Our university team enters a national unmanned-aircraft contest. We need an autonomous quadcopter that finds a steel load, picks it up, carries it and sets it down.

1. One aircraft a year, assembled by four students with hand tools and a soldering iron. Parts should cost under €800, not counting the electronics and packs in item 6.
2. The load is a flat steel disc, 150 mm across and 200 g. It must stay on at 3 g and drop on command, with nobody near.
3. Flight time with the load: 0.08 h (4.8 minutes).
4. Mass ready to fly, with battery but without load: 700 g.
5. It travels in a case that leaves 430 x 430 mm in plan, propellers fitted, and 280 mm in height.
6. It must take what we own:
   - four-cell packs, 14.8 V, 1300 mAh, up to 76 x 38 x 32 mm, with XT60 plugs;
   - a single-board computer, 85 x 56 mm, 7 W, M2.5 holes on 58 x 49 mm;
   - a camera board, 25 x 24 mm, M2 holes on 21 x 12.5 mm;
   - a flight controller with M3 holes on a 30.5 mm square and a Pixhawk-standard power port.
7. The camera must see the ground beside the load while it is carried.
8. It must survive a 5 g landing on any one foot.
9. We fly outdoors in dry weather, up to 35 °C, from tarmac.
10. The pack is changed between flights without tools, also with the load on. A damaged arm is changed at the field.
11. The pilot must be able to stop the motors from a distance, and they must also stop if the radio link is lost.
12. It needs satellite positioning and a telemetry link to our ground station.

# The design

## What the disc and the case dictate

I expect about 0.8 kg without load, over the 700 g asked, and size for that.

- Hover with load: 1.0 kg x 9.81 / 4 = 2.45 N a rotor.
- Load at 3 g: 0.2 x 9.81 x 3 = 6 N.
- Landing at 5 g on one foot: 0.8 x 9.81 x 5 = 39 N, taken as 40 N. Frame and tower press on the parts below with 27 N of it.
- Peak thrust on a fresh pack: 13 N a rotor.

## Rotor size against a 430 mm case

| Propeller | Result |
|---|---|
| 5 inch | Hover power rises to 7/5. Motors take about 11.2 A and electronics 1.5 A; 1.0 Ah lasts 0.079 h, just short |
| **7 inch** | 8 A + 1.5 A gives 0.105 h; 386 mm over the discs |
| 8 inch | With the same gap to the tower's posts it fills all 430 mm |

I take 7 inch, three blades, with motors 147.5 mm from the axis. The blade tips pass the posts by 4.8 mm.

## Landing on the load

| Pick-up | Verdict |
|---|---|
| Claw with servo | Must reach round 150 mm; moving parts at ground level |
| Permanent magnets, servo release | No holding current, but a mechanism at each magnet |
| **Electromagnets** | 9 W for three, about 8 % of hover power; nothing moves |

Separate landing gear would have to straddle the disc. Instead, three 20 mm pot magnets are the feet, on a 57 mm radius. Their outer edges lie at 67 mm and the disc's at 75 mm, which leaves 8 mm for landing error.

Each magnet is rated at 25 N. A 200 g disc is only 1.4 mm thick, so round the 7 mm pole it offers 32 mm² to a flux that fills 38 mm². I count on about 17 N each, 51 N against 6 N. The pole stands back 0.2 mm so that the disc drops when the current stops.

## Battery above, computer below

A pack under the frame would be shut in by legs and load. On top it slides out to the rear at any time. The computer goes below, near camera and magnets, in a vented box 39.5 mm high. A hollow neck of 31 x 36 mm joins box and frame and takes in the leads.

The satellite receiver sits on a 14 mm pedestal over the pack. An 80 mm mast there would reach about 310 mm; this way the top is at 244.5 mm.

The camera hangs from a tail of the box's floor, 86 mm behind the axis, so its lens is 11 mm outside the disc's edge. A range finder looks through the sole between the feet and tells whether the load is on.

## What each rotor asks of motor and arm

The motors are bought 2207 outrunners, 1700 rpm/V, driving directly.

- Torque constant: 60 / (2π x 1700) = 0.0056 N m/A, so 36 A gives 0.20 N m.
- Hover: 8 A x 14.8 V / 4 = 30 W at 8,500 rpm (890 rad/s) is at most 0.033 N m, against 0.08 N m rated.
- Torque grows with speed squared: at most 0.18 N m at 20,000 rpm, inside the peak.
- Four rotors at 9 N lift 36 N, 3.7 times the loaded weight.
- Thrust passes through the lower 4 x 9 x 4 ball bearing; 13 N is little for it.

The arm is 12 x 4 mm with two lightening slots. The worst section is where the inner slot leaves 7 mm: 13 N x 77 mm / (7 x 4² / 6) = 54 MPa, far below the yield of 7075. Stiffness matters more. With 7 mm of width over the free 86 mm, the motor rises 0.7 mm at 9 N; the clamp adds to that. I estimate the first bending mode near 70 Hz, which the rotors cross while spinning up to 142 Hz. That needs a test.

## One-off processes

One aircraft a year pays for no mould. Everything made is cut from flat stock, printed or etched.

| Pieces | Material | Process, and what it asks |
|---|---|---|
| 4 arms | aluminium 7075-T6, 4 mm | laser-cut; small holes drilled |
| 2 centre plates, deck | aluminium 6061-T6, 1.5 mm | laser-cut; flat, with windows |
| Box lid | aluminium 7075-T6, 1.5 mm | laser-cut |
| Box floor, 2 ends, 2 sides | ABS, 2 mm | laser-cut; tabs, and nuts in T-slots |
| Foot frame, 3 legs, top plate, sensor bridge, driver cover, neck, 2 tip guards, housing, white face | PETG | filament printing; each laid to suit its load or to save supports |
| Grip pad | rubber, 1 mm | cut from sheet |
| Power board, magnet driver | FR4 | etched, soldered |

Carbon laminate would save an estimated 45 g. The cost aim decides against it: aluminium sheet is cheaper to buy and to have cut.

PETG rather than PLA follows from heat. In a flight the magnets put 9 W x 290 s into 0.26 kg of steel and copper, about 22 K. From 35 °C that is 57 °C, close to where PLA softens.

## The path of a hard landing

- **Leg:** 40 N acts 14 mm outside the centre of the 4.5 x 12 mm tongue. If the leg takes it all, that is 14 MPa. Legs are printed on their side, so layers do not part.
- **Top plate:** ribs lead from the leg sockets to four brass standoffs. I estimate yield at 165 N on a rear foot.
- **Box floor:** the worst standoff pushes with about 32 N, 6 mm from a wall; roughly 24 MPa in ABS.
- **Lid:** 27 N on its two short spokes gives 47 MPa. The tilt from one foot, at most 40 N x 57 mm over the 78 mm between the walls, brings one spoke to about 150 MPa, still far below the yield of 7075.

## Power and leads

The pack feeds a power board through an XT60 that stands behind the flight controller, with 25 mm of hand room under the deck. Four 35 A speed controllers lie on the arms under rubber tape. Flight controller and computer have a 5 V converter each; the computer's and the magnets' supplies are fused. The motors' feed has no fuse. Magnets, supply and signal use three connector series that do not mate.

## Assembly and field repair

1. Motors go on the arms. Controller leads are soldered to the power board on the bench.
2. The neck is screwed to the lower plate while its screws can be reached. Arms are then clamped between the plates by screws from above into press nuts. Phases are soldered and wrapped.
3. Flight controller, posts and tower follow, then box and pick-up from below.
4. Pack next, propellers last, with the pack's plug pulled.

To change an arm, pull the pack's plug, cut the tape, unsolder three phases, peel off the controller and undo two screws beside the deck. The controller stays on its board.

## Check

| Need | Verdict |
|---|---|
| Cost | not costed; served by aluminium sheet, printing and bought motors; all parts outside item 6 have to be priced against the €800 before release |
| Hand tools, soldering iron | enough for screws, inserts and joints; whether a bench vice seats the eight press nuts has to be tried |
| Load at 3 g, drop | 51 N against 6 N on paper; release to be tested |
| 0.08 h | 0.105 h in hover on paper; to be tested on the course |
| 700 g | **missed**, about 800 g; bought parts without screws and leads are already about 500 g, and carbon would still leave about 755 g. Can you accept 800 g, and a little more for the changes below? |
| 430 x 430 x 280 mm | met: 386 x 386 x 244.5 mm |
| Team's electronics and packs | met: holes on 58 x 49, 21 x 12.5 and 30.5 mm square, an XT60 and a six-way Pixhawk power lead; the largest pack has 1 mm to spare in width and height |
| View beside load | met: with the disc 8 mm off centre the lens is still 3 mm outside its edge; the load hides part of the forward view |
| 5 g landing | stresses above are within the materials; to be tested |
| 35 °C, dry | to be tested; PETG should stay firm at 57 °C, but a disc from sunlit tarmac, or magnets warm from the last flight, start above 35 °C, and the peak has to be worked out from there; box vents and boards are not rainproof |
| Pack and arm change | met: strap and plug open by hand; without a pack the magnets let go, but the craft stands on the disc and takes it up again; the arm needs soldering |
| Remote stop | radio kill channel or link loss; controllers also stop 0.3 s after their signal ends; to be tested |
| Positioning, telemetry | both fitted: receiver puck and 868 MHz radio; the compass lies about 22 mm above the pack, so its heading error under motor current has to be measured and corrected before release |

Weak spots: the feet are close together for a tall craft, and landing error is limited to 8 mm for full magnet contact. Tipping over with the rotors turning could hurt someone, and safety from it is missed: the foot frame needs outriggers that reach out over the disc's edge, clear of the camera's view; their reach and strength have to be worked out, and they add weight. The legs must be worked out with them: 40 N on an outrigger 100 mm from the axis would put 57 MPa into a leg that takes it all, more than printed PETG bears. Neither the outriggers nor the cut-out named next are in the model that follows, and both hold up its release.

The computer switches the magnets off to drop the disc, and also after a lost disc or a missed pick-up, since without the disc they heat much faster. A thermal cut-out must switch them off before they soften the PETG; in flight it must make the craft land first, or it drops the disc. This need is missed too: where its sensors sit, and what it does when the computer hangs, have to be worked out. Tests must set it above the heat of a loaded flight, which can already burn a hand that lingers, so each leg bears a yellow hot-surface triangle, 9 mm wide, just above its magnet.

design.py (build123d, millimetres) builds the pieces and their assembly, and ends with product, the parts list, where each made piece names the folder of its shop programs. Its other words: bodies: what moves as one, the first standing still; joins: how the copies of a body hold; joints: a tree, each at 0 in the pose drawn; cables: drawn only; order: each copy with the way it comes from, and how far; show: about six seconds of the product at work; yearly: how many are made in a year; spec: the ratings, loads, sizes and flows of such a product; drives: what moves each axis; tools: tool points with their payload; balances: it walks, flies, swims or balances. Part 1 of 3:

FILE: design.py
"""Student competition quadcopter: a 7 inch X frame, a mission computer in a vented box, and a three-magnet pick-up that is also the landing gear."""
import math

from build123d import *


# Clearance holes, heat-set inserts and pilot holes
CLEAR_M2, CLEAR_M25, CLEAR_M3 = 2.4, 2.9, 3.4
INSERT_D, INSERT_L = 4, 4
PILOT_D = 1.8  # for 2.2 mm thread-forming screws
BOARD_T = 1.6
LEAD_IN = 0.4

# Pick-up magnets: bought 20 x 15 pot electromagnets, M3 in the back, whose faces are the floor
FOOT_ANGLES = (-90, 30, 150)
FOOT_R = 57
MAGNET_D, MAGNET_H, MAGNET_WALL, MAGNET_BACK = 20, 15, 1, 2
POLE_D, MAGNET_THREAD = 7, 7
POLE_BACK = 0.2  # the pole stops short of the load, so that remanence lets the load drop
MAGNET_LEAD_R, MAGNET_LEAD_D = 5.5, 2.5

# Foot frame and legs
SOLE_Z, SOLE_T, SOLE_WAIST = 2, 4, 20
CUP_D, CUP_BORE, CUP_TOP, SKIRT_R, SKIRT_TOP = 24, 20.4, 19, 13.5, 9
TOE_W, TOE_TIP, TOE_NECK, TOE_TOP = 15, 17, 14.3, 12
LOCK_Z, LOCK_L = 8, 16
SIGHT_HOLE = 16  # the range finder looks through it
LEG_W, LEG_IN, LEG_OUT, TONGUE_IN, LEG_TOP = 12, 39, 45, 40.5, 49.5
FLANGE_IN, FLANGE_TOP, FLANGE_SCREWS = 25.5, 10, (29.5, 35.5)
SOCKET_Z, SOCKET_WALL, SOCKET_PLAY, CROSS_Z = 31.5, 1.7, 0.2, 37
NUT_AF, NUT_H = 5, 2  # ISO 4032 M2.5
MARK_W, MARK_Z, MARK_T = 9, (23, 31), 0.2  # on a leg, between the magnet's screw and the socket

# Sensor bridge; the range finder is a 25 x 11 board with two M2 holes 20 apart
BRIDGE_W, BRIDGE_Y, BRIDGE_Z, BRIDGE_TOP, BRIDGE_WALL = 38, (-21, 19), 13.5, 18.5, 1.2
PIER_W, PIER_T = 10, 5.5
PIERS = [(0, BRIDGE_Y[0] + PIER_T / 2), (0, BRIDGE_Y[1] - PIER_T / 2)]
FINDER, FINDER_HOLES = (25, 11, 1), [(-10, 0), (10, 0)]
TIE_LUG, TIE_Y, INLINE_PLUG = (5, 9, 3), -4, (4, 8, 4)
BRIDGE_WINDOWS = [(0, -1, 13, 24, 3)]

# Top plate of the base, and what it carries
TOP_Z, TOP_T, TOP_BAR, TOP_EAR = 42.5, 3, 7, 6.5
TOP_WINDOWS = [(0, -30, 57, 16, 7), (0, 31, 57, 18, 7), *((-18, y, 20, 8, 3) for y in (-14, 0, 14))]  # x, y, width, length, corner
RIB_W, RIB_DEEP, RIB_BLEND, RIB_SHORT = 5, 4.5, 4, 4  # a rib from each end of a socket runs out just short of the next standoff
REAR_BOSS = 4  # under the rear ears, which the rear legs stand close to
STANDOFF_X, STANDOFF_Y, STANDOFF_L, STANDOFF_AF = 32, 44, 14, 5
HANG = 7  # the long screws stand this far below the plate
LAMP_Y, LAMPS, LAMP_FIN = -51.5, [(5.5, 41.4), (11, 34.2)], 2  # x of the flange and z, yellow then green
DRIVER_X, DRIVER_W, DRIVER_L, DRIVER_T, DRIVER_GAP, DRIVER_EAR = 12, 35, 39, 1, 2, 3
DRIVER_HOLES = [(-14, -16), (14, 16)]
MAGNET_PLUGS, SUPPLY_PLUG, SIGNAL_PLUG = [(-1.5, -9.5), (9, 9.5), (-12, 9.5)], (-11, -9.5), (-1.5, 9.5)
LAMP_PADS, WIRE_PITCH, BENCH_PADS, BENCH_PITCH = [(5.5, -9.5), (9.5, -9.5)], 2.54, (14, -9.5), 3.5
PH_PLUG, XH_PLUG, GH_PLUG = (6, 4.5, 8), (7.4, 5.8, 9.8), (7, 4.3, 7.3)  # JST series for magnets, supply and signal, of which none enters the socket of another
COVER_W, COVER_L, COVER_H, COVER_WALL = 38, 42, 11, 0.9  # its roof stays clear of the computer's screw heads under the box, also in a landing
REGULATOR_X, REGULATOR = -22, (25, 18, 7)

# Vented box: five plastic panels under a metal lid, with tabs, and nuts in T-slots
BOX_W, BOX_L, BOX_H, PANEL_T = 80, 113, 40, 2
END_Y = 53
TAB_W, TAB_X, TAB_Z, TAB_PLAY, LEDGE_L = 10, 20, 10, 0.3, 94
SIDE_TAB_W = 6
T_NUT, T_DEPTH, T_EAR = 3, 8, 3.5
VENT_W, VENT_H, VENT_PITCH, VENT_FIRST, VENTS = 2, 25, 4.4, 5.5, 6
SIDE_VENTS, SIDE_VENT_FIRST = 10, 5.5
FLOOR_SLOTS = [(-32, 6), (32, 28)]
FLOOR_WINDOWS = [(0, -17, 42, 38, 10), (0, 19, 39, 26, 10)]  # x, y, width, length, corner
FAN_LEAD_Y = -46
LID_X, LID_Y, SPOKE_X, SPOKE_Y = 36.5, 50, 5, 9  # the windows leave a rim and four spokes, from the neck to the middle of each wall
LID_GROMMET = (12.5, 19, 1.2)  # bore, across the lips, lip
COMPUTER_HOLES = [(x, y) for x in (-24.5, 24.5) for y in (-39, 19)]  # M2.5 on 58 x 49
COMPUTER_GAP, COMPUTER_T = 3, 1.4
FAN_AT, FAN_W, FAN_H, FAN_PITCH = (-25, -30), 20, 10, 16

# Camera: a 25 x 24 board with M2 on 21 x 12.5, under a tail of the box's floor, from where it looks down past a load 150 across
CAMERA_Y, CAMERA_T, CAMERA_GAP = 86, 1, 3
CAMERA_HOLES = [(x, y) for x in (-10.5, 10.5) for y in (0, 12.5)]
TAIL_ROOT, TAIL_W, TAIL_END = 40, 28, 102

# Neck
NECK_W, NECK_L, NECK_H, NECK_WALL, NECK_R = 31, 36, 22, 1.3, 4
NECK_X, NECK_Y = NECK_W / 2 - NECK_R, NECK_L / 2 - NECK_R
NECK_LEAD_Z = 10

ARM_ANGLES = (225, 45, 315, 135)  # rotors 1 to 4
MOTOR_R = 147.5
ARM_W, ARM_T, ARM_ROOT, ARM_SCREWS, ARM_HOLE = 12, 4, 39, (44, 56), 3.2
ARM_SLOTS = [(68, 98, 5), (101, 134, 7)]  # from radius, to radius, width; mostly under the wrap
PAD_R, NOSE_R, NOSE_X = 11.5, 6, 8.5
MOTOR_PCD, MOTOR_RELIEF = 16, 8  # the motor face: four M3 on a 16 mm circle
PLATE_T, LOBE_R, PLATE_WAIST, WAIST_R, PLATE_NOSE, PLATE_HOLE = 1.5, 61.5, 24, 16, 45, 16
CLINCH_D = 4.2
DECK_WINDOWS = [(0, -33.5, 40, 31, 9), (0, 20, 21, 40, 6)]
UPPER_WINDOWS, LOWER_WINDOW = [(0, 0, 30, 30, 12)], [(9, 21), (17, 31), (17, 41)]
POST_X, POST_Y, POST_D, POST_L, POST_EAR = 23.5, 52, 5, 60, 4.5
POST_THREAD = 8
GUARD_FLOOR, GUARD_WALL, GUARD_H, GUARD_PLAY = 2, 2, 7.4, 0.2
ESC_R, ESC = 88, (27, 11, 4.5)
WRAP_T, WRAP_LAP = 0.4, 0.4
WRAP_ROWS = [(70, 4.4), (74, 5.2), (84, 5.2), (94, 5.2), (104, 5.2), (109, 2.2), (118, 2.2), (127, 2.2)]  # edge of each turn: radius, room above the arm

# Flight stack on the 30.5 x 30.5 M3 pattern
STACK = 15.25
STACK_GAP, STACK_POST, GROMMET_T = 4, 14, 1.2
POWER_W, POWER_Y = 39, (-19.5, 40)
XT60_AT, XT60_PITCH, XT60_H, XT60_GRIP, XT60_HEAD, XT60_WALL = (9, 26), 7.2, 15.5, 7.5, 8, 0.9
ESC_PAD_X, ESC_PLUS_Y, ESC_MINUS_Y, ESC_LEAD_HOLE = 16.3, 8.6, 3, 2.2
FLIGHT_PLUG_X, FLIGHT_PLUG, BOX_PLUG_X, BOX_PLUG = -5.7, (10.8, 7, 4.3), 6.3, (10, 11.5, 6)
SWITCH_AT, SWITCH, BUTTON = (24, -40.5), (7, 7, 7), (7, 7, 6)
FLIGHT_W, FLIGHT_Y = 38, (-28, 19)

# Tower
HOUSING_W, HOUSING_H, HOUSING_Y, HOUSING_WALL, HOUSING_FRONT = 41, 35, (-60, -12), 1, 1.4  # the bay is 39 wide and 33 high over the pad
HOUSING_FLANGE, HOUSING_SCREW_Y, HOUSING_EDGE = 1.5, -17, 0.5
PEDESTAL_W, PEDESTAL_H, PEDESTAL_Y = 28, 14, (-28, 2)
FACE_W, FACE_H, FACE_Z, FACE_PROUD, FACE_RIM = 33, 24, 19, 1.6, 0.8
BATTERY = (35, 74, 28)
GRIP_PAD, PAD_WINDOWS = (35, 74, 1), [(0, 24, 27, 27, 6), (0, 65, 17, 10, 4)]  # it covers all the metal under the pack
STRAP_W, STRAP_T, STRAP_PLAY = 12, 0.8, 0.5
HORN_W, HORN_L = 4, 4  # the strap lies in a notch between the deck's shoulder and this horn
PUCK_D, PUCK_H, PUCK_Y, PUCK_SEAM, PUCK_WALL, PUCK_PAD = 64, 10.5, -14, 6, 1, 1
LIGHT_ARC, LIGHT_IN = 55, 26
WHIP_AT, WHIP_L, RADIO = (24, 38), 58, (30, 16, 6)
SMA_D, SMA_L, SMA_NUT, SMA_GRIP = 6.35, 8, 1.6, 5  # SMA, 1/4-36

# Motor: a bought, balanced 2207 outrunner, 12 slots and 14 poles; heights are above the arm
BELL_D, BELL_BORE, BELL_Z, BELL_CEILING, BELL_TOP, BELL_SEAT_R = 28, 26.6, 6.2, 16.4, 19.5, 6.5
BELL_RIM, BELL_SHOULDER_D = 17.4, 24
BELL_SPOKES, SPOKE_W, SPOKE_R = 6, 2.2, (7, 11.8)
WINDOW_Z, WINDOW_H, WINDOW_ARC, WINDOW_R, WINDOW_END = 7.5, 6, 23, 16.2, 4
RING_D, RING_BORE, RING_H = 26.54, 25, 7.5
POLES, POLE_ARC, AIR_GAP, COMB_H = 14, 21, 0.25, 1.5
STATOR_D, STATOR_H, STATOR_Z, SLOTS, END_TURN = 22, 7, 7.5, 12, 1.4
TUBE_D, TUBE_STEP_D, TUBE_LAND, BASE_D, BASE_T, BASE_SCALLOP = 10.6, 12, 7.5, 22, 4, 4.5
BEARING_BORE, BEARING_D, BEARING_W, BEARING_RING, BEARING_Z = 4, 9, 4, 5.6, 2  # 684
SHAFT_D, COLLAR_D, SHAFT_THREAD_Z, SHAFT_TOP, SHAFT_TAP = 5, 6.5, 26, 33.5, 4.5
SHAFT_HOLLOW, HOLLOW_DEPTH = 2.5, 14
GLUE, PRESS = 0.03, 0.03
BEARING_PRESS, JOURNAL_PLAY, END_PLAY = 0.01, 0.006, 0.1

# Propeller: 7 x 4 inch, three blades, 5 mm bore
PROP_PITCH, HUB_D, HUB_H = 101.6, 13, 7.5
BLADE = [(4.5, 7, 2.6, 0), (12, 10.5, 2, 0), (24, 17, 1.5, 0), (38, 19, 1.3, 0.3), (56, 17, 1.1, 0.7), (73, 13, 0.9, 1.1), (83, 8.5, 0.7, 1.4), (88.9, 3, 0.5, 1.5)]  # radius, chord, thickness, rise
BLADE_ANGLES = (10, -31, -8, 38)
SPINS = (1, 1, -1, -1)

# Levels
SOLE_TOP = SOLE_Z + SOLE_T
TOP_TOP = TOP_Z + TOP_T
DRIVER_Z = TOP_TOP + DRIVER_GAP
BOX_Z = TOP_TOP + STANDOFF_L
BOX_MID, LID_Z = BOX_Z + BOX_H / 2, BOX_Z + BOX_H - PANEL_T
BOX_TOP = LID_Z + PLATE_T
CAMERA_Z = BOX_Z - CAMERA_GAP - CAMERA_T
INNER_W, INNER_H = BOX_W - 2 * PANEL_T, BOX_H - 2 * PANEL_T
COMPUTER_Z = BOX_Z + PANEL_T + COMPUTER_GAP
LOWER_Z = BOX_TOP + NECK_H
ARM_Z = LOWER_Z + PLATE_T
MOTOR_Z = ARM_Z + ARM_T
UPPER_TOP = MOTOR_Z + PLATE_T
POWER_Z = UPPER_TOP + STACK_GAP
POWER_TOP = POWER_Z + BOARD_T
FLIGHT_Z = POWER_TOP + STACK_POST + GROMMET_T
FLIGHT_TOP = FLIGHT_Z + BOARD_T
DECK_Z = ARM_Z + POST_L
DECK_TOP = DECK_Z + PLATE_T
ROOF_Z = DECK_TOP + HOUSING_H
PUCK_Z = ROOF_Z + PEDESTAL_H + PUCK_PAD
BATTERY_Y = HOUSING_Y[0] + HOUSING_FRONT + FACE_RIM
STRAP_Y = HOUSING_Y[1] + STRAP_PLAY + STRAP_W / 2
STATOR_TOP = STATOR_Z + STATOR_H
SHAFT_END = BEARING_Z - END_PLAY
SOCKET_OUT, SOCKET_IN = LEG_OUT + SOCKET_PLAY + SOCKET_WALL, TONGUE_IN - SOCKET_PLAY - SOCKET_WALL

UP = (Align.CENTER, Align.CENTER, Align.MIN)
DOWN = (Align.CENTER, Align.CENTER, Align.MAX)
CUT = Mode.SUBTRACT


def polar(r, angle, across=0):
    """The point r along the ray at that angle, and across to its left."""
    c, s = math.cos(math.radians(angle)), math.sin(math.radians(angle))
    return r * c - across * s, r * s + across * c


def corners(x, y):
    return [(-x, -y), (x, -y), (x, y), (-x, y)]


def profile(points, plane=Plane.XZ):
    """A closed outline as a sketch; a third number rounds that corner."""
    with BuildSketch(plane) as sketch:
        with BuildLine():
            Polyline([p[:2] for p in points], close=True)
        make_face()
        for x, y, radius in (p for p in points if len(p) > 2):
            fillet(sketch.vertices().sort_by_distance((x, y, 0))[0], radius)
    return sketch.sketch


def windows(rows):
    """Rounded openings, each (x, y, width, length, corner)."""
    with BuildSketch() as openings:
        for x, y, *size in rows:
            with Locations((x, y)):
                RectangleRounded(*size)
    return openings.sketch


def both_sides(half):
    """The right half of an outline, and its mirror image."""
    return half + [(-x, *rest) for x, *rest in reversed(half)]


def four_sides(quarter):
    return both_sides([(x, -y, *rest) for x, y, *rest in reversed(quarter)] + quarter)


def tapped(d, core, depth, drilled, z=0, way=1):
    """A blind tapped hole's outline from the axis to its mouth at z; way is the direction into the metal."""
    return [(0, z + way * (drilled + 0.3 * core)), (core / 2, z + way * drilled), (core / 2, z + way * depth), (d / 2, z + way * depth), (d / 2, z)]


# ---------------------------------------------------------------- pick-up

def make_magnet_cup():
    """Shell and centre pole, with a ring-shaped room for the coil."""
    r = MAGNET_D / 2
    with BuildPart() as cup:
        revolve(profile([(0, POLE_BACK), (POLE_D / 2, POLE_BACK), (POLE_D / 2, 0), (r, 0), (r, MAGNET_H - 0.4), (r - 0.4, MAGNET_H), *reversed(tapped(3, 2.5, MAGNET_THREAD, MAGNET_THREAD + 2, MAGNET_H, -1))]), Axis.Z)
        with BuildSketch():
            Circle(r - MAGNET_WALL)
            Circle(POLE_D / 2, mode=CUT)
        extrude(amount=MAGNET_H - MAGNET_BACK, mode=CUT)
        with Locations((0, MAGNET_LEAD_R, MAGNET_H)):
            Hole(MAGNET_LEAD_D / 2, 2 * MAGNET_BACK)
    return cup.part


def make_magnet_coil():
    with BuildPart() as coil:
        with BuildSketch(Plane.XY.offset(POLE_BACK)):
            Circle(MAGNET_D / 2 - MAGNET_WALL - 0.1)
            Circle(POLE_D / 2 + 0.1, mode=CUT)
        extrude(amount=MAGNET_H - MAGNET_BACK - POLE_BACK)
    return coil.part


def make_foot_frame():
    """Three cups with flared toes, linked by a hollow-sided sole. A magnet's whole back bears on the roof of its cup."""
    inset = SOLE_WAIST - SKIRT_R
    hollow = (FOOT_R ** 2 - inset ** 2) / (FOOT_R - 2 * inset)  # centre of the arc that touches two skirts
    share = SKIRT_R / (hollow - inset)

    def touch(angle, side):
        foot = Vector(polar(FOOT_R, angle))
        return foot + (Vector(polar(hollow, angle + 60 * side)) - foot) * share

    with BuildPart() as frame:
        with BuildSketch(Plane.XY.offset(SOLE_Z)):
            with BuildLine():
                for a in FOOT_ANGLES:
                    ThreePointArc(touch(a, -1), polar(FOOT_R + SKIRT_R, a), touch(a, 1))
                    ThreePointArc(touch(a, 1), polar(SOLE_WAIST, a + 60), touch(a + 120, -1))
            make_face()
            Circle(SIGHT_HOLE / 2, mode=CUT)
        extrude(amount=SOLE_T)
        for a in FOOT_ANGLES:
            foot = Plane(origin=polar(FOOT_R, a), x_dir=polar(1, a), z_dir=(0, 0, 1))
            side = Plane(origin=foot.origin, x_dir=foot.x_dir, z_dir=-foot.y_dir)
            r = CUP_D / 2
            revolve(profile([(0, SOLE_TOP), (SKIRT_R - 0.2, SOLE_TOP), (r, SKIRT_TOP), (r, CUP_TOP - 0.8), (r - 0.8, CUP_TOP), (0, CUP_TOP)], side), Axis(foot.origin, (0, 0, 1)))
            extrude(profile([(0, SOLE_Z), (TOE_TIP, SOLE_Z), (TOE_TIP, SOLE_TOP, 2), (TOE_NECK, TOE_TOP, 1.5), (0, TOE_TOP)], side), TOE_W / 2, both=True)
            bore = CUP_BORE / 2
            revolve(profile([(0, SOLE_Z), (bore + 0.4, SOLE_Z), (bore, SOLE_Z + 0.4), (bore, MAGNET_H - 0.4), (bore - 0.4, MAGNET_H), (0, MAGNET_H)], side), Axis(foot.origin, (0, 0, 1)), mode=CUT)
            with BuildSketch(foot.offset(SOLE_TOP)):  # seat of the leg
                with Locations((LEG_IN - FOOT_R + 0.2, 0)):
                    Rectangle(2 * (LEG_OUT - LEG_IN), LEG_W + 0.4)
            extrude(amount=SKIRT_TOP, mode=CUT)
            with BuildSketch(foot):
                Circle(CLEAR_M3 / 2)
                with Locations((0, MAGNET_LEAD_R)):
                    Circle(MAGNET_LEAD_D / 2)
                with Locations([(s - FOOT_R, 0) for s in FLANGE_SCREWS]):
                    Circle(CLEAR_M25 / 2)
            extrude(amount=CUP_TOP, mode=CUT)
            with BuildSketch(foot.offset(SOLE_Z)):  # nut pockets
                with Locations([(s - FOOT_R, 0) for s in FLANGE_SCREWS]):
                    RegularPolygon(NUT_AF / 2 + 0.15, 6, major_radius=False, rotation=30)
            extrude(amount=NUT_H, mode=CUT)
        lock = Plane(origin=(*polar(FOOT_R, FOOT_ANGLES[1]), LOCK_Z), z_dir=(*polar(1, FOOT_ANGLES[1]), 0))
        with BuildSketch(lock):
            Circle(INSERT_D / 2)
        extrude(amount=TOE_TIP, mode=CUT)
        with Locations([Pos(x, y, SOLE_Z) * Rot(180, 0, 0) for x, y in PIERS]):
            CounterBoreHole(CLEAR_M2 / 2, 2.3, SOLE_T / 2, SOLE_T)
    return frame.part


def make_leg():
    """An angle with a shoulder for the top plate; x is the distance from the craft's axis."""
    with BuildPart() as leg:
        extrude(profile([(FLANGE_IN, SOLE_TOP), (LEG_OUT, SOLE_TOP), (LEG_OUT, LEG_TOP, 1.5), (TONGUE_IN, LEG_TOP, 1.5), (TONGUE_IN, SOCKET_Z), (LEG_IN, SOCKET_Z), (LEG_IN, FLANGE_TOP, 1), (FLANGE_IN, FLANGE_TOP, 1.5)]), LEG_W / 2, both=True)
        with BuildSketch(Plane.YZ.offset(LEG_IN)):
            with Locations((0, CROSS_Z)):
                Circle(CLEAR_M25 / 2)
        extrude(amount=LEG_OUT - LEG_IN, mode=CUT)
        with BuildSketch(Plane.YZ.offset(LEG_IN)):  # groove in the inner face
            with Locations((0, (FLANGE_TOP + SOCKET_Z) / 2)):
                SlotOverall(17, 5, rotation=90)
        extrude(amount=4, mode=CUT)
        with Locations([(s, 0, FLANGE_TOP) for s in FLANGE_SCREWS]):
            Hole(CLEAR_M25 / 2, FLANGE_TOP)
    return leg.part


def make_hot_mark():
    """A warning triangle on a leg's outer face, above the magnet; placed like the leg."""
    with BuildPart() as mark:
        extrude(profile([(-MARK_W / 2, MARK_Z[0]), (MARK_W / 2, MARK_Z[0]), (0, MARK_Z[1])], Plane.YZ.offset(LEG_OUT)), MARK_T, dir=(1, 0, 0))
    return mark.part


def make_sensor_bridge():
    """Holds the range finder over the hole in the sole; the leads are tied to its lug."""
    length, mid = BRIDGE_Y[1] - BRIDGE_Y[0], sum(BRIDGE_Y) / 2
    with BuildPart() as bridge:
        with BuildSketch(Plane.XY.offset(BRIDGE_Z)):
            with Locations((0, mid)):
                RectangleRounded(BRIDGE_W, length, 8)
        extrude(amount=BRIDGE_TOP - BRIDGE_Z)
        with BuildSketch(Plane.XY.offset(BRIDGE_Z)):
            with Locations((0, mid)):
                RectangleRounded(BRIDGE_W - 2, length - 2, 7)
        extrude(amount=BRIDGE_TOP - BRIDGE_Z - BRIDGE_WALL, mode=CUT)
        with Locations([(x, y, SOLE_TOP) for x, y in PIERS]):
            Box(PIER_W, PIER_T, BRIDGE_TOP - SOLE_TOP, align=UP)
            Cylinder(PILOT_D / 2, 9, align=UP, mode=CUT)
        with Locations([(x, y, BRIDGE_Z + FINDER[2]) for x, y in FINDER_HOLES]):
            Cylinder(2.7, BRIDGE_TOP - BRIDGE_Z - FINDER[2], align=UP)
            Cylinder(CLEAR_M2 / 2, BRIDGE_TOP, align=UP, mode=CUT)
        with Locations(((BRIDGE_W - TIE_LUG[0]) / 2, TIE_Y, BRIDGE_TOP)):
            Box(*TIE_LUG, align=UP)
            Box(TIE_LUG[0], TIE_LUG[1] / 2, TIE_LUG[2] / 2, align=UP, mode=CUT)
        with BuildSketch(Plane.XY.offset(BRIDGE_TOP)):
            add(windows(BRIDGE_WINDOWS))
        extrude(amount=-BRIDGE_WALL, mode=CUT)
    return bridge.part


def make_range_finder():
    """Tells the height over the load on the way down, and afterwards that the load is still on"""
    with BuildPart() as finder:
        with BuildSketch():
            RectangleRounded(*FINDER[:2], 2)
            with Locations(FINDER_HOLES):
                Circle(1.1, mode=CUT)
        extrude(amount=FINDER[2])
        Box(5, 2.5, 1.6, align=DOWN)
        with Locations((0, 0, FINDER[2])):
            Box(7, 4.3, 4.3, align=UP)
    return finder.part


def make_camera():
    with BuildPart() as camera:
        with BuildSketch():
            with Locations((0, 2.5)):
                RectangleRounded(25, 24, 2)
            with Locations(CAMERA_HOLES):
                Circle(1.1, mode=CUT)
        extrude(amount=CAMERA_T)
        Box(8.5, 8.5, 3, align=DOWN)
        Cylinder(3.6, 5.5, align=DOWN)
        with Locations((0, 0, -5.5)):
            Cylinder(1.5, 0.5, align=UP, mode=CUT)
        with Locations((0, -6.5, CAMERA_T)):
            Box(20, 5.5, 2.5, align=UP)
    return camera.part


def driver_screws():
    return [(DRIVER_X + x, y) for x, y in DRIVER_HOLES]


def top_ribs():
    """For each end of each socket: a frame there whose x points at the next standoff, and the distance to it."""
    ribs = []
    for angle in FOOT_ANGLES:
        for side in (-1, 1):
            root = Vector(polar((SOCKET_IN + SOCKET_OUT) / 2, angle, side * (LEG_W / 2 + SOCKET_PLAY)))
            way = max((Vector(p) - root for p in corners(STANDOFF_X, STANDOFF_Y)), key=lambda v: v.normalized().dot(Vector(polar(side, angle + 90))))
            ribs.append((Plane(origin=root, x_dir=way, z_dir=(0, 0, 1)), way.length))
    return ribs


def make_top_plate():
    """Open plate with three sockets that slide over the legs, and ribs that take a landing on to the standoffs; z = 0 is the floor."""
    socket_r = (SOCKET_IN + SOCKET_OUT) / 2
    with BuildPart() as plate:
        with BuildSketch(Plane.XY.offset(TOP_Z)):
            Rectangle(2 * STANDOFF_X + TOP_BAR, 2 * STANDOFF_Y + TOP_BAR)
            with Locations(corners(STANDOFF_X, STANDOFF_Y)):
                Circle(TOP_EAR)
            for place, length in top_ribs():
                with Locations(place.location):
                    Rectangle(length, TOP_BAR, align=(Align.MIN, Align.CENTER))
            add(windows([*TOP_WINDOWS, (DRIVER_X, 0, DRIVER_W - 2, DRIVER_L - 2, 2)]), mode=CUT)
            with Locations(driver_screws()):
                RectangleRounded(2 * DRIVER_EAR, 2 * DRIVER_EAR, 1)
            with Locations(corners(STANDOFF_X, STANDOFF_Y)):
                Circle(CLEAR_M3 / 2, mode=CUT)
            with Locations(driver_screws()):
                Circle(CLEAR_M2 / 2, mode=CUT)
        extrude(amount=TOP_T)
        for place, length in top_ribs():
            side, end = Plane(origin=place.origin, x_dir=place.x_dir, z_dir=-place.y_dir), length - RIB_SHORT
            root, boss = SOCKET_WALL, REAR_BOSS if place.x_dir.Y > 0.5 else 0
            extrude(profile([(0, TOP_Z), (0, TOP_Z - RIB_DEEP - RIB_BLEND), (root, TOP_Z - RIB_DEEP - RIB_BLEND), (root + RIB_BLEND / 2, TOP_Z - RIB_DEEP, RIB_BLEND), (end, TOP_Z - max(boss, 1)), (end, TOP_Z)], side), RIB_W / 2, both=True)
        with Locations([(x, y, TOP_Z) for x, y in corners(STANDOFF_X, STANDOFF_Y)[2:]]):
            Cylinder(TOP_EAR - 1.5, REAR_BOSS, align=DOWN)
            Cylinder(CLEAR_M3 / 2, REAR_BOSS, align=DOWN, mode=CUT)
        with BuildSketch(Plane.XY.offset(SOCKET_Z)):
            with PolarLocations(socket_r, 3, FOOT_ANGLES[0]):
                RectangleRounded(SOCKET_OUT - SOCKET_IN, LEG_W + 2 * (SOCKET_PLAY + SOCKET_WALL), 1.5)
        extrude(amount=TOP_TOP - SOCKET_Z)
        with BuildSketch(Plane.XY.offset(SOCKET_Z)):
            with PolarLocations(socket_r, 3, FOOT_ANGLES[0]):
                Rectangle(LEG_OUT - TONGUE_IN + 2 * SOCKET_PLAY, LEG_W + 2 * SOCKET_PLAY)
        extrude(amount=TOP_TOP - SOCKET_Z, mode=CUT)
        chamfer([e for mouth in plate.faces().group_by(Axis.Z)[0] for e in mouth.inner_wires()[0].edges()], LEAD_IN)
        (x0, z0), (x1, z1) = LAMPS  # stepped fin for the two indicators
        fin = [(x0 - LAMP_FIN, TOP_TOP), (x0 - LAMP_FIN, z0 - 4), (x1 - LAMP_FIN, z0 - 4), (x1 - LAMP_FIN, z1 - 4), (x1, z1 - 4), (x1, TOP_TOP)]
        extrude(profile(fin, Plane.XZ.offset(4 - LAMP_Y)), 4.5 - SOCKET_OUT - LAMP_Y, dir=(0, 1, 0))
        with Locations([Pos(x, LAMP_Y, z) * Rot(0, 90, 0) for x, z in LAMPS]):
            Cylinder(2.6, LAMP_FIN, align=DOWN, mode=CUT)
            Cylinder(3.05, x1, align=UP, mode=CUT)
        with Locations([Rot(0, 0, a) * Pos(socket_r, 0, CROSS_Z) * Rot(0, 90, 0) for a in FOOT_ANGLES]):
            Cylinder(CLEAR_M25 / 2, SOCKET_OUT - SOCKET_IN, mode=CUT)
    return plate.part


def make_driver_board():
    """Mounted parts down, so that its plugs stand out under the top plate and are reached between the legs."""
    with BuildPart() as board:
        with BuildSketch():
            RectangleRounded(DRIVER_W, DRIVER_L, 2)
            with Locations([(x, -y) for x, y in DRIVER_HOLES]):
                Circle(CLEAR_M2 / 2, mode=CUT)
        extrude(amount=DRIVER_T)
    return board.part


def make_driver_cover():
    seat = DRIVER_GAP + DRIVER_T
    with BuildPart() as cover:
        with BuildSketch():
            RectangleRounded(COVER_W, COVER_L, 3)
        extrude(amount=COVER_H)
        with BuildSketch():
            RectangleRounded(COVER_W - 2 * COVER_WALL, COVER_L - 2 * COVER_WALL, 2)
        extrude(amount=COVER_H - COVER_WALL, mode=CUT)
        with Locations([(x, y, seat) for x, y in DRIVER_HOLES]):
            Cylinder(2.7, COVER_H - seat, align=UP)
            Cylinder(PILOT_D / 2, COVER_H, align=UP, mode=CUT)
        with Locations((COVER_W / 2, BENCH_PADS[1], 0)):  # notch for the bench leads, which hot-melt glue grips here
            Box(4, 9, 4.5, align=UP, mode=CUT)
    return cover.part


def make_block(size, r=1):
    """A sleeved or cased module."""
    with BuildPart() as block:
        Box(*size, align=UP)
        fillet(block.edges().filter_by(Axis.Z), r)
        chamfer(block.edges().group_by(Axis.Z)[-1], r / 2)
    return block.part


def make_standoff():
    with BuildPart() as standoff:
        with BuildSketch():
            RegularPolygon(STANDOFF_AF / 2, 6, major_radius=False)
            Circle(1.5, mode=CUT)
        extrude(amount=STANDOFF_L)
    return standoff.part


# ---------------------------------------------------------------- vented box and neck

def cover_outline():
    """What floor and lid share: ledges over the side panels, slots for the end panels, and a screw at the middle of each wall."""
    side = (BOX_W - PANEL_T) / 2
    with BuildSketch() as outline:
        add(profile(four_sides([(BOX_W / 2, LEDGE_L / 2), (INNER_W / 2, LEDGE_L / 2, 1.2), (INNER_W / 2, BOX_L / 2, 1)]), Plane.XY))
        with Locations((-side, 0), (side, 0)):
            Circle(T_EAR)
        with Locations(corners(TAB_X, END_Y)):
            Rectangle(TAB_W + TAB_PLAY, PANEL_T + TAB_PLAY, mode=CUT)
        with Locations((0, -END_Y), (0, END_Y), (-side, 0), (side, 0)):
            Circle(CLEAR_M25 / 2, mode=CUT)
    return outline.sketch


def camera_screws():
    return [(x, CAMERA_Y + y) for x, y in CAMERA_HOLES]


def make_box_floor():
    with BuildPart() as floor:
        extrude(cover_outline(), PANEL_T)
        extrude(profile(both_sides([(TAIL_ROOT / 2, BOX_L / 2), (TAIL_W / 2, CAMERA_Y), (TAIL_W / 2, TAIL_END, 3)]), Plane.XY), PANEL_T, dir=(0, 0, 1))
        with BuildSketch():
            with Locations(camera_screws()):
                Circle(CLEAR_M2 / 2)
            with Locations(corners(STANDOFF_X, STANDOFF_Y)):
                Circle(CLEAR_M3 / 2)
            with Locations(COMPUTER_HOLES):
                Circle(CLEAR_M25 / 2)
            with Locations(FLOOR_SLOTS):
                SlotOverall(19, 5, rotation=90)
            add(windows(FLOOR_WINDOWS))
        extrude(amount=PANEL_T, mode=CUT)
    return floor.part


def fan_screws():
    return [(FAN_AT[0] + s * FAN_PITCH / 2, FAN_AT[1] + s * FAN_PITCH / 2) for s in (-1, 1)]


def make_box_lid():
    """It carries all that hangs below the neck."""
    x, y, seat = NECK_W / 2, NECK_L / 2, FAN_W / 2 + 1.5
    window = [(LID_X, SPOKE_Y, 3), (LID_X, LID_Y, 5), (SPOKE_X, LID_Y, 3), (SPOKE_X, y, 3), (x, y, NECK_R), (x, SPOKE_Y, 3)]
    with BuildPart() as lid:
        extrude(cover_outline(), PLATE_T)
        with BuildSketch() as openings:
            for sx, sy in corners(1, 1):
                add(profile([(sx * wx, sy * wy, r) for wx, wy, r in window], Plane.XY))
            with Locations((-BOX_W / 2, FAN_AT[1])):  # the fan's seat stands out from the rim
                RectangleRounded(BOX_W + 2 * (FAN_AT[0] + seat), 2 * seat, 3, mode=CUT)
            fillet([v for v in openings.vertices() if abs(v.X + LID_X) + abs(abs(v.Y - FAN_AT[1]) - seat) < 0.01], 2)
            with Locations(FAN_AT):
                Circle(FAN_PITCH / 2)
            with Locations(corners(NECK_X, NECK_Y)):
                Circle(CLEAR_M3 / 2)
            with Locations(fan_screws()):
                Circle(CLEAR_M2 / 2)
            Circle(PLATE_HOLE / 2)
        extrude(amount=PLATE_T, mode=CUT)
    return lid.part


def make_lid_grommet():
    bore, lips, lip = LID_GROMMET
    with BuildPart() as grommet:
        revolve(profile([(bore / 2, -lip, 0.8), (lips / 2, -lip), (lips / 2, 0), (PLATE_HOLE / 2, 0), (PLATE_HOLE / 2, PLATE_T), (lips / 2, PLATE_T), (lips / 2, PLATE_T + lip), (bore / 2, PLATE_T + lip, 0.8)]), Axis.Z)
    return grommet.part


def t_slots():
    """The middle of each edge of an end panel; a side panel has the last two. x points into the panel."""
    return [Pos(-INNER_W / 2, 0), Pos(INNER_W / 2, 0) * Rot(0, 0, 180), Pos(0, -INNER_H / 2) * Rot(0, 0, 90), Pos(0, INNER_H / 2) * Rot(0, 0, -90)]


def t_slot():
    """Room for a screw, and across it for its nut."""
    with BuildSketch() as slot:
        Rectangle(2 * T_DEPTH, 2.8)
        with Locations((T_NUT, 0)):
            Rectangle(NUT_H + TAB_PLAY, NUT_AF + TAB_PLAY, align=(Align.MIN, Align.CENTER))
    return slot.sketch


def make_end_panel():
    with BuildPart() as panel:
        with BuildSketch():
            Rectangle(INNER_W, INNER_H)
            with Locations((-TAB_X, 0), (TAB_X, 0)):
                Rectangle(TAB_W, BOX_H)
            with Locations((0, -TAB_Z), (0, TAB_Z)):
                Rectangle(BOX_W, SIDE_TAB_W)
            with Locations([(s * (VENT_FIRST + k * VENT_PITCH), 0) for s in (-1, 1) for k in range(VENTS)]):
                SlotOverall(VENT_H, VENT_W, rotation=90, mode=CUT)
            slot = t_slot()
            with Locations(t_slots()):
                add(slot, mode=CUT)
        extrude(amount=PANEL_T)
    return panel.part


def make_side_panel():
    with BuildPart() as panel:
        with BuildSketch():
            RectangleRounded(BOX_L, INNER_H, 2)
            with Locations(corners(END_Y, TAB_Z)):
                Rectangle(PANEL_T + TAB_PLAY, SIDE_TAB_W + TAB_PLAY, mode=CUT)
            with Locations((-END_Y, 0), (END_Y, 0)):
                Circle(CLEAR_M25 / 2, mode=CUT)
            with Locations([(s * (SIDE_VENT_FIRST + k * VENT_PITCH), 0) for s in (-1, 1) for k in range(SIDE_VENTS)]):
                SlotOverall(VENT_H, VENT_W, rotation=90, mode=CUT)
            slot = t_slot()
            with Locations(t_slots()[2:]):
                add(slot, mode=CUT)
        extrude(amount=PANEL_T)
    return panel.part


def make_computer():
    """Single-board computer with its ports to the rear"""
    with BuildPart() as computer:
        with BuildSketch():
            RectangleRounded(56, 85, 3)
            with Locations(COMPUTER_HOLES):
                Circle(1.35, mode=CUT)
        extrude(amount=COMPUTER_T)
        for x, y, size in [(-19, 36, (14, 17, 15.5)), (-1, 36, (14, 17, 15.5)), (17.7, 34, (16, 21, 13.5)), (-24.5, -10, (5, 51, 8.5)), (16.5, 2.5, (21, 3, 5.5)), (23, -10.5, (11, 15, 6)), (25.5, -32, (5.5, 7.5, 3)), (-3, -14, (15, 15, 3))]:
            with Locations((x, y, COMPUTER_T)):
                Box(*size, align=UP)
        with Locations((-3, -14, COMPUTER_T + 3)):  # fins of the heat sink
            with GridLocations(1, 3.4, 1, 5):
                Box(15, 1.2, 6, align=UP)
    return computer.part


def make_fan():
    with BuildPart() as fan:
        with BuildSketch():
            RectangleRounded(FAN_W, FAN_W, 2)
            Circle(FAN_W / 2 - 0.8, mode=CUT)
            with Locations(corners(FAN_PITCH / 2, FAN_PITCH / 2)):
                Circle(1.1, mode=CUT)
        extrude(amount=FAN_H)
        with PolarLocations(0, 2):
            Box(FAN_W - 1, 1.2, 1, align=UP)
        Cylinder(4.5, FAN_H - 1, align=UP)
        with Locations([Rot(0, 0, a) * Pos(6, 0, FAN_H / 2) * Rot(40, 0, 0) for a in range(0, 360, 72)]):
            Box(5, 6, 0.6)
    return fan.part


def make_neck():
    with BuildPart() as neck:
        with BuildSketch():
            RectangleRounded(NECK_W, NECK_L, NECK_R)
            x, y = NECK_W / 2 - NECK_WALL, NECK_L / 2 - NECK_WALL
            add(profile(four_sides([(x, NECK_Y - NECK_R, 1), (NECK_X - NECK_R, NECK_Y - NECK_R, NECK_R), (NECK_X - NECK_R, y, 1)]), Plane.XY), mode=CUT)
            with Locations(corners(NECK_X, NECK_Y)):
                Circle(INSERT_D / 2, mode=CUT)
        extrude(amount=NECK_H)
        chamfer([e for e in neck.edges().filter_by(GeomType.CIRCLE) if e.is_closed], 0.3)
        with BuildSketch(Plane.XZ):  # the supply lead enters at the front
            with Locations((0, NECK_LEAD_Z)):
                SlotOverall(8, 6, rotation=90)
        extrude(amount=NECK_L, mode=CUT)
        with BuildSketch(Plane.YZ):  # side windows; the serial lead enters at the left one
            with Locations((0, NECK_LEAD_Z - 2)):
                SlotOverall(9, 7, rotation=90)
        extrude(amount=NECK_W, both=True, mode=CUT)
    return neck.part


# ---------------------------------------------------------------- frame

def motor_holes():
    return [polar(MOTOR_PCD / 2, a) for a in (45, 135, 225, 315)]


def pad_outline(grow=0):
    """The motor pad with its blunt nose, about the motor's axis."""
    lean = math.degrees(math.acos((PAD_R - NOSE_R) / NOSE_X))
    pad = [Vector(polar(PAD_R + grow, s * lean)) for s in (1, -1)]
    nose = [Vector(NOSE_X, 0) + Vector(polar(NOSE_R + grow, s * lean)) for s in (1, -1)]
    with BuildSketch() as outline:
        with BuildLine():
            ThreePointArc(pad[0], (-PAD_R - grow, 0), pad[1])
            Line(pad[1], nose[1])
            ThreePointArc(nose[1], (NOSE_X + NOSE_R + grow, 0), nose[0])
            Line(nose[0], pad[0])
        make_face()
    return outline.sketch


def make_arm():
    """The origin is under the motor; the root lies toward -x."""
    with BuildPart() as arm:
        with BuildSketch() as plan:
            RectangleRounded(MOTOR_R - ARM_ROOT, ARM_W, 3, align=(Align.MAX, Align.CENTER))
            add(pad_outline())
            fillet([v for v in plan.vertices() if -PAD_R < v.X < -PAD_R / 2], 12)
            Circle(MOTOR_RELIEF / 2, mode=CUT)
            for inner, outer, width in ARM_SLOTS:
                with Locations(((inner + outer) / 2 - MOTOR_R, 0)):
                    SlotOverall(outer - inner, width, mode=CUT)
            with Locations(motor_holes() + [(s - MOTOR_R, 0) for s in ARM_SCREWS]):
                Circle(ARM_HOLE / 2, mode=CUT)
        extrude(amount=ARM_T)
    return arm.part


def arm_screws():
    return [polar(s, a) for a in ARM_ANGLES for s in ARM_SCREWS]


def lobe():
    """The corners of a centre plate from its waist round the end of one arm's clamp, and how far the arm's edge lies off the diagonal."""
    step = ARM_W / math.sqrt(2)
    return [(PLATE_WAIST, PLATE_WAIST - step, WAIST_R), (*polar(LOBE_R, 45, -ARM_W / 2), 4), (*polar(LOBE_R, 45, ARM_W / 2), 4)], step


def make_lower_plate():
    """Carries the press nuts, so that the arms' screws are driven from above, outside the deck."""
    points, step = lobe()
    x, y = POST_X + POST_EAR, POST_Y + POST_EAR
    with BuildPart() as plate:
        extrude(profile(four_sides([*points, (x - 3, x - 3 + step, 3.5), (x + 0.5, y, 4), (x - 9, y, 4), (14, PLATE_NOSE, 5)]), Plane.XY), PLATE_T, dir=(0, 0, 1))
        with BuildSketch():
            Circle(PLATE_HOLE / 2)
            with Locations(arm_screws()):
                Circle(CLINCH_D / 2)
            with Locations(corners(POST_X, POST_Y) + corners(NECK_X, NECK_Y)):
                Circle(ARM_HOLE / 2)
            for s in (-1, 1):
                add(profile(both_sides([(wx, wy * s, 3) for wx, wy in LOWER_WINDOW]), Plane.XY))
        extrude(amount=PLATE_T, mode=CUT)
    return plate.part


def make_upper_plate():
    points, step = lobe()
    with BuildPart() as plate:
        extrude(profile(four_sides([*points, (PLATE_WAIST - step, PLATE_WAIST, WAIST_R)]), Plane.XY), PLATE_T, dir=(0, 0, 1))
        with BuildSketch():
            add(windows(UPPER_WINDOWS))
            with Locations(arm_screws() + corners(STACK, STACK)):
                Circle(ARM_HOLE / 2)
        extrude(amount=PLATE_T, mode=CUT)
    return plate.part


def make_deck():
    """The battery's leads pass outside its waist on the right, those of puck and receiver on the left."""
    x, y, waist, horn = POST_X + POST_EAR, POST_Y + POST_EAR, BATTERY[0] / 2, STRAP_Y + STRAP_W / 2 + STRAP_PLAY
    notch = [(x, HOUSING_Y[1], 3), (waist, HOUSING_Y[1], 0.5), (waist, horn, 0.5), (waist + HORN_W, horn, 1.5), (waist + HORN_W, horn + HORN_L, 1.5), (waist, horn + HORN_L, 2)]
    with BuildPart() as deck:
        extrude(profile(both_sides([(x, HOUSING_Y[0], 4), *notch, (waist, WHIP_AT[1] - 6, 3), (x + 1.5, WHIP_AT[1] - 6, 4), (x, y, 4), (x - 9, y, 4), (14, PLATE_NOSE, 5)]), Plane.XY), PLATE_T, dir=(0, 0, 1))
        with BuildSketch():
            with Locations(corners(POST_X, POST_Y) + [(s * POST_X, HOUSING_SCREW_Y) for s in (-1, 1)]):
                Circle(ARM_HOLE / 2)
            with Locations(WHIP_AT):
                Circle(3.3)
            add(windows(DECK_WINDOWS))
        extrude(amount=PLATE_T, mode=CUT)
    return deck.part


def make_post():
    r = POST_D / 2
    with BuildPart() as post:
        revolve(profile([*tapped(3, 2.5, POST_THREAD, POST_THREAD + 3), (r - 0.2, 0), (r, 0.2), (r, POST_L - 0.2), (r - 0.2, POST_L), *reversed(tapped(3, 2.5, POST_THREAD, POST_THREAD + 3, POST_L, -1))]), Axis.Z)
    return post.part


def make_tip_guard():
    """A shoe round a rear arm's tip."""
    with BuildPart() as guard:
        extrude(pad_outline(GUARD_PLAY + GUARD_WALL), GUARD_H, dir=(0, 0, 1))
        chamfer(guard.edges().group_by(Axis.Z)[0], 0.8)
        extrude(Plane.XY.offset(GUARD_FLOOR) * pad_outline(GUARD_PLAY), GUARD_H, dir=(0, 0, 1), mode=CUT)
        with Locations((-PAD_R - 4, 0, GUARD_FLOOR)):
            Box(2 * PAD_R, 4 * PAD_R, GUARD_H, align=UP, mode=CUT)
        with Locations((-PAD_R - 4, 0, 0)):
            Box(10, 4 * PAD_R, GUARD_H, align=UP, mode=CUT)
        with BuildSketch():
            Circle(MOTOR_RELIEF / 2 - 0.5)
            with Locations(motor_holes()):
                Circle(CLEAR_M3 / 2)
        extrude(amount=GUARD_FLOOR, mode=CUT)
    return guard.part


def make_speed_controller():
    length, width, height = ESC
    with BuildPart() as esc:
        Box(length, width, height - 1, align=UP)
        with Locations((0, 0, height - 1)):
            with GridLocations(7, 4.4, 3, 2):
                Box(5.5, 3.6, 1, align=UP)
    return esc.part


def make_arm_wrap():
    """Tape round the arm, its speed controller and the motor's leads; z = 0 is the arm's top."""
    def section(x, room, t):
        half = ARM_W / 2 + t
        return profile(both_sides([(half, -ARM_T - t, 0.05 + t), (half, room + t, 2 + t)]), Plane.YZ.offset(x))

    with BuildPart() as wrap:
        for inner, outer in zip(WRAP_ROWS, WRAP_ROWS[1:]):  # each turn laps over the next one out
            loft([section(*inner, WRAP_T), section(*outer, WRAP_T + WRAP_LAP)], ruled=True)
        loft([section(x, room, 0) for x, room in WRAP_ROWS], ruled=True, mode=CUT)
    return wrap.part


# ---------------------------------------------------------------- motor and propeller

def make_motor_base():
    seat, low, high = (BEARING_D - BEARING_PRESS) / 2, BEARING_Z + BEARING_W, STATOR_TOP - BEARING_W
    with BuildPart() as base:
        revolve(profile([(seat + 0.3, 0), (BASE_D / 2, 0), (BASE_D / 2, BASE_T), (TUBE_STEP_D / 2, BASE_T), (TUBE_STEP_D / 2, STATOR_Z), (TUBE_D / 2, STATOR_Z), (TUBE_D / 2, STATOR_TOP - 0.2), (TUBE_D / 2 - 0.2, STATOR_TOP),
                         (seat + 0.2, STATOR_TOP), (seat, STATOR_TOP - 0.2), (seat, high), (TUBE_LAND / 2, high), (TUBE_LAND / 2, low), (seat, low), (seat, 0.3)]), Axis.Z)
        with BuildSketch():
            with PolarLocations(BASE_D / 2, 4):
                Circle(BASE_SCALLOP)
            with Locations(motor_holes()):
                Circle(1.5)
        extrude(amount=BASE_T, mode=CUT)
    return base.part


def make_stator_core():
    with BuildPart() as core:
        with BuildSketch(Plane.XY.offset(STATOR_Z)):
            Circle(STATOR_D / 2)
            Circle(STATOR_D / 2 - 0.7, mode=CUT)
            with PolarLocations(STATOR_D / 2, SLOTS, 180 / SLOTS):
                Rectangle(3, 1.4, mode=CUT)
            with PolarLocations(8.4, SLOTS):
                Rectangle(4.4, 1.6)
            Circle(6.6)
            Circle(TUBE_D / 2 + GLUE, mode=CUT)
        extrude(amount=STATOR_H)
    return core.part


def make_stator_winding():
    """Twelve coils, and the ring of wire that links them."""
    with BuildPart() as winding:
        for k in range(SLOTS):
            tooth = Plane.YZ.rotated((0, 0, 360 * k / SLOTS))
            with BuildSketch(tooth.offset(7)):
                with Locations((0, STATOR_Z + STATOR_H / 2)):
                    RectangleRounded(3.5, STATOR_H + 2 * END_TURN, 1.4)
                    Rectangle(1.6, STATOR_H, mode=CUT)
            extrude(amount=3)
        with BuildSketch(Plane.XY.offset(STATOR_Z - END_TURN + 0.2)):
            Circle(7.8)
            Circle(6.8, mode=CUT)
        extrude(amount=0.8)
    return winding.part


def spoke_window():
    """The opening between two spokes of the bell, about +x."""
    with BuildSketch() as window:
        Circle(SPOKE_R[1])
        Circle(SPOKE_R[0], mode=CUT)
        tip = SPOKE_W / 2 / math.sin(math.pi / BELL_SPOKES)
        add(profile([(tip, 0), *[(tip + x, y) for x, y in (polar(BELL_D, s * 180 / BELL_SPOKES) for s in (-1, 1))]], Plane.XY), mode=Mode.INTERSECT)
        fillet(window.vertices(), 1.3)
    return window.sketch


def make_bell():
    r, bore, shaft = BELL_D / 2, BELL_BORE / 2, SHAFT_D / 2
    with BuildPart() as bell:
        revolve(profile([(bore, BELL_Z), (r - 0.3, BELL_Z), (r, BELL_Z + 0.3), (r, BELL_RIM - 1), (r - 1, BELL_RIM), (BELL_SEAT_R, BELL_TOP), (shaft, BELL_TOP), (shaft, BELL_CEILING),
                         (BELL_SHOULDER_D / 2, BELL_CEILING), (BELL_SHOULDER_D / 2, STATOR_TOP), (bore, STATOR_TOP)]), Axis.Z)
        window = spoke_window()
        with BuildSketch(Plane.XY.offset(BELL_CEILING)):
            with PolarLocations(0, BELL_SPOKES):
                add(window)
        extrude(amount=BELL_TOP, mode=CUT)
        for k in range(BELL_SPOKES):  # windows in the skirt, through which the ring shows
            with BuildSketch(Plane.XY.offset(WINDOW_Z)):
                SlotArc(Edge.make_circle(WINDOW_R, start_angle=360 * k / BELL_SPOKES - WINDOW_ARC / 2, end_angle=360 * k / BELL_SPOKES + WINDOW_ARC / 2), 2 * WINDOW_END)
            extrude(amount=WINDOW_H, mode=CUT)
        with BuildSketch(Plane.XY.offset(STATOR_TOP)):  # a comb that spaces the magnets
            with PolarLocations((BELL_SHOULDER_D + RING_BORE) / 4, POLES, POLE_ARC / 2 + 180 / POLES):
                Rectangle((RING_BORE - BELL_SHOULDER_D) / 2 - 2 * GLUE, 0.9)
        extrude(amount=-COMB_H)
    return bell.part


def make_flux_ring():
    with BuildPart() as ring:
        with BuildSketch(Plane.XY.offset(STATOR_TOP - RING_H)):
            Circle(RING_D / 2)
            Circle(RING_BORE / 2, mode=CUT)
        extrude(amount=RING_H)
    return ring.part


def make_rotor_magnet():
    inner, outer = STATOR_D / 2 + AIR_GAP, RING_BORE / 2 - GLUE
    with BuildPart() as magnet:
        revolve(profile([(inner, STATOR_Z), (outer, STATOR_Z), (outer, STATOR_TOP), (inner, STATOR_TOP)]), Axis.Z, POLE_ARC)
    return magnet.part

def make_motor_shaft():
    journal, seat, r, land = (BEARING_BORE - JOURNAL_PLAY) / 2, (SHAFT_D + PRESS) / 2, SHAFT_D / 2, BEARING_RING / 2 - 0.1
    hollow = SHAFT_HOLLOW / 2
    with BuildPart() as shaft:
        revolve(profile([*tapped(2, 1.6, SHAFT_TAP, SHAFT_TAP + 2, SHAFT_END), (journal - 0.3, SHAFT_END), (journal, SHAFT_END + 0.3), (journal, STATOR_TOP), (land, STATOR_TOP), (land, STATOR_TOP + 0.5), (COLLAR_D / 2, STATOR_TOP + 0.5),
                         (COLLAR_D / 2, BELL_CEILING), (seat, BELL_CEILING), (seat, BELL_TOP - 0.3), (r, BELL_TOP), (r, SHAFT_TOP - 0.5), (r - 0.5, SHAFT_TOP),
                         (hollow, SHAFT_TOP), (hollow, SHAFT_TOP - HOLLOW_DEPTH), (0, SHAFT_TOP - HOLLOW_DEPTH - 0.6 * hollow)]), Axis.Z)
    return shaft.part


def make_propeller(spin):
    """Spin 1 lifts when it turns anticlockwise seen from above; -1 is its mirror image."""
    def section(radius, chord, thick, rise):
        angle = min(math.degrees(math.atan(PROP_PITCH / (2 * math.pi * radius))), 35)
        foil = [(-0.5, 0.08), (-0.2, 0.62), (0.15, 0.88), (0.42, 0.55), (0.5, 0.05), (0.42, -0.2), (0.15, -0.12), (-0.2, -0.02), (-0.5, -0.12)]
        points = [polar(u * chord, angle, (v - 0.3) * thick) for u, v in foil]
        with BuildSketch(Plane.YZ.offset(radius)) as sketch:
            with BuildLine():
                edge = Spline([(y, z + HUB_H / 2 + rise) for y, z in points])
                Line(edge @ 1, edge @ 0)
            make_face()
        return sketch.sketch

    with BuildPart() as blade:
        loft([section(*row) for row in BLADE])
    with BuildPart() as propeller:
        Cylinder(HUB_D / 2, HUB_H, align=UP)
        with PolarLocations(0, 3):
            add(blade.part)
        Hole(SHAFT_D / 2 + 0.03)
        if spin < 0:
            mirror(about=Plane.XZ, mode=Mode.REPLACE)
    return propeller.part


# ---------------------------------------------------------------- flight stack and tower

def make_power_board():
    with BuildPart() as board:
        with BuildSketch():
            with Locations((0, sum(POWER_Y) / 2)):
                RectangleRounded(POWER_W, POWER_Y[1] - POWER_Y[0], 3)
            with Locations(corners(STACK, STACK)):
                Circle(1.6, mode=CUT)
            with Locations(corners(ESC_PAD_X, ESC_PLUS_Y) + corners(ESC_PAD_X, ESC_MINUS_Y)):
                Circle(ESC_LEAD_HOLE / 2, mode=CUT)
            with Locations([(XT60_AT[0] + s * XT60_PITCH / 2, XT60_AT[1]) for s in (-1, 1)]):
                Circle(2.25, mode=CUT)
        extrude(amount=BOARD_T)
    return board.part


def xt60(grow):
    """The keyed outline of an XT60 plug."""
    x, y = 7.9 + grow, 4.1 + grow
    return profile([(x, -y), (x, y), (2.6 - x, y), (-x, y - 2.6), (-x, 2.6 - y), (2.6 - x, -y)], Plane.XY)


def make_battery_socket():
    with BuildPart() as socket:
        extrude(xt60(0), XT60_H, dir=(0, 0, 1))
        extrude(Plane.XY.offset(XT60_H - XT60_GRIP) * xt60(-XT60_WALL), XT60_GRIP, dir=(0, 0, 1), mode=CUT)
    return socket.part


def make_battery_plug():
    with BuildPart() as plug:
        extrude(Plane.XY.offset(XT60_H - XT60_GRIP) * xt60(PRESS / 2 - XT60_WALL), XT60_GRIP, dir=(0, 0, 1))
        extrude(Plane.XY.offset(XT60_H) * xt60(0), XT60_HEAD, dir=(0, 0, 1))
    return plug.part


def make_flight_controller():
    with BuildPart() as board:
        with BuildSketch():
            with Locations((0, sum(FLIGHT_Y) / 2)):
                RectangleRounded(FLIGHT_W, FLIGHT_Y[1] - FLIGHT_Y[0], 3)
            with Locations(corners(STACK, STACK)):
                Circle(2, mode=CUT)
        extrude(amount=BOARD_T)
        for x, y, size in [(0, -4, (12, 12, 1.4)), (0, 7, (4, 4, 1)), (-14.5, 0, (6, 18, 4.5)), (14.5, 0, (6, 18, 4.5)), (0, 15, (18, 6, 4.5))]:  # processor, gyroscope and sockets
            with Locations((x, y, BOARD_T)):
                Box(*size, align=UP)
    return board.part


def make_flight_sockets():
    """The beige sockets along the flight controller's nose, with their plugs."""
    with BuildPart() as sockets:
        extrude(profile([(-17, 0), (13, 0), (13, 11), (0.5, 11), (0.5, 6.5), (-17, 6.5)], Plane.XZ.offset(-FLIGHT_Y[0])), 7, dir=(0, 1, 0))
        with Locations([(x, FLIGHT_Y[0], 3.2) for x in (-12.5, -4, 6.5)]):
            Box(7, 1, 4, mode=CUT)
    return sockets.part


def make_grommet():
    with BuildPart() as grommet:
        revolve(profile([(1.55, -GROMMET_T), (3, -GROMMET_T), (3, 0), (2, 0), (2, BOARD_T), (3, BOARD_T), (3, BOARD_T + GROMMET_T), (1.55, BOARD_T + GROMMET_T)]), Axis.Z)
    return grommet.part


def face_outline(grow, plane):
    """The white face: between an ellipse and a rectangle."""
    a, b, full = FACE_W / 2 + grow, FACE_H / 2 + grow, 2 / 2.7
    points = [(a * math.copysign(abs(c) ** full, c), b * math.copysign(abs(s) ** full, s)) for c, s in (polar(1, t) for t in range(10, 360, 20))]
    with BuildSketch(plane) as outline:
        with BuildLine():
            Spline(points, periodic=True)
        make_face()
    return outline.sketch


def make_white_face():
    with BuildPart() as face:
        extrude(face_outline(0.8, Plane.XY), FACE_RIM, dir=(0, 0, 1))
        top = FACE_RIM + HOUSING_FRONT
        loft([face_outline(grow, Plane.XY.offset(z)) for grow, z in ((0, FACE_RIM), (0, top + 0.3), (-0.7, top + 0.7 * FACE_PROUD), (-3, top + FACE_PROUD))], ruled=True)
    return face.part


def make_housing():
    """Battery bay, open to the rear and closed below by the deck. The puck's hollow pedestal stands on its roof and reaches back over the strap."""
    half, (front, rear), (knee, tail), wall, top = HOUSING_W / 2, HOUSING_Y, PEDESTAL_Y, HOUSING_WALL, HOUSING_H + PEDESTAL_H
    wing, toe = POST_X + POST_EAR - 0.5, knee - PEDESTAL_H + 2 * wall + 2
    with BuildPart() as housing:
        extrude(profile(both_sides([(wing, 0), (wing, HOUSING_FLANGE), (half, HOUSING_FLANGE), (half, HOUSING_H, 1.5)]), Plane.XZ.offset(-front)), rear - front, dir=(0, 1, 0))
        chamfer(housing.faces().sort_by(Axis.Y)[0].edges(), HOUSING_EDGE)
        extrude(profile([(knee - PEDESTAL_H - wall, HOUSING_H - wall), (tail, HOUSING_H - wall), (tail, top), (knee, top)], Plane.YZ), PEDESTAL_W / 2, both=True)
        extrude(profile(both_sides([(half - wall, 0), (half - wall, HOUSING_H - wall, 0.8)]), Plane.XZ.offset(-front - HOUSING_FRONT)), rear - front, dir=(0, 1, 0), mode=CUT)
        extrude(profile([(toe, HOUSING_H), (tail, HOUSING_H), (tail, top - wall), (knee + wall, top - wall), (toe, HOUSING_H + 2)], Plane.YZ), PEDESTAL_W / 2 - wall, both=True, mode=CUT)
        extrude(face_outline(0.2, Plane(origin=(0, front, FACE_Z), x_dir=(1, 0, 0), z_dir=(0, -1, 0))), HOUSING_FRONT, dir=(0, 1, 0), mode=CUT)
        with Locations([(s * POST_X, y, HOUSING_FLANGE) for s in (-1, 1) for y in (-POST_Y, HOUSING_SCREW_Y)]):
            Hole(CLEAR_M3 / 2, HOUSING_FLANGE)
    return housing.part


def make_battery():
    with BuildPart() as battery:
        Box(*BATTERY, align=(Align.CENTER, Align.MIN, Align.MIN))
        fillet(battery.edges(), 2.5)
    return battery.part


def make_pad(size):
    with BuildPart() as pad:
        with BuildSketch():
            RectangleRounded(*size[:2], 2)
        extrude(amount=size[2])
    return pad.part


def make_grip_pad():
    """The origin is under the pack's nose."""
    with BuildPart() as pad:
        with BuildSketch():
            RectangleRounded(*GRIP_PAD[:2], 2, align=(Align.CENTER, Align.MIN))
            add(windows(PAD_WINDOWS), mode=CUT)
        extrude(amount=GRIP_PAD[2])
    return pad.part
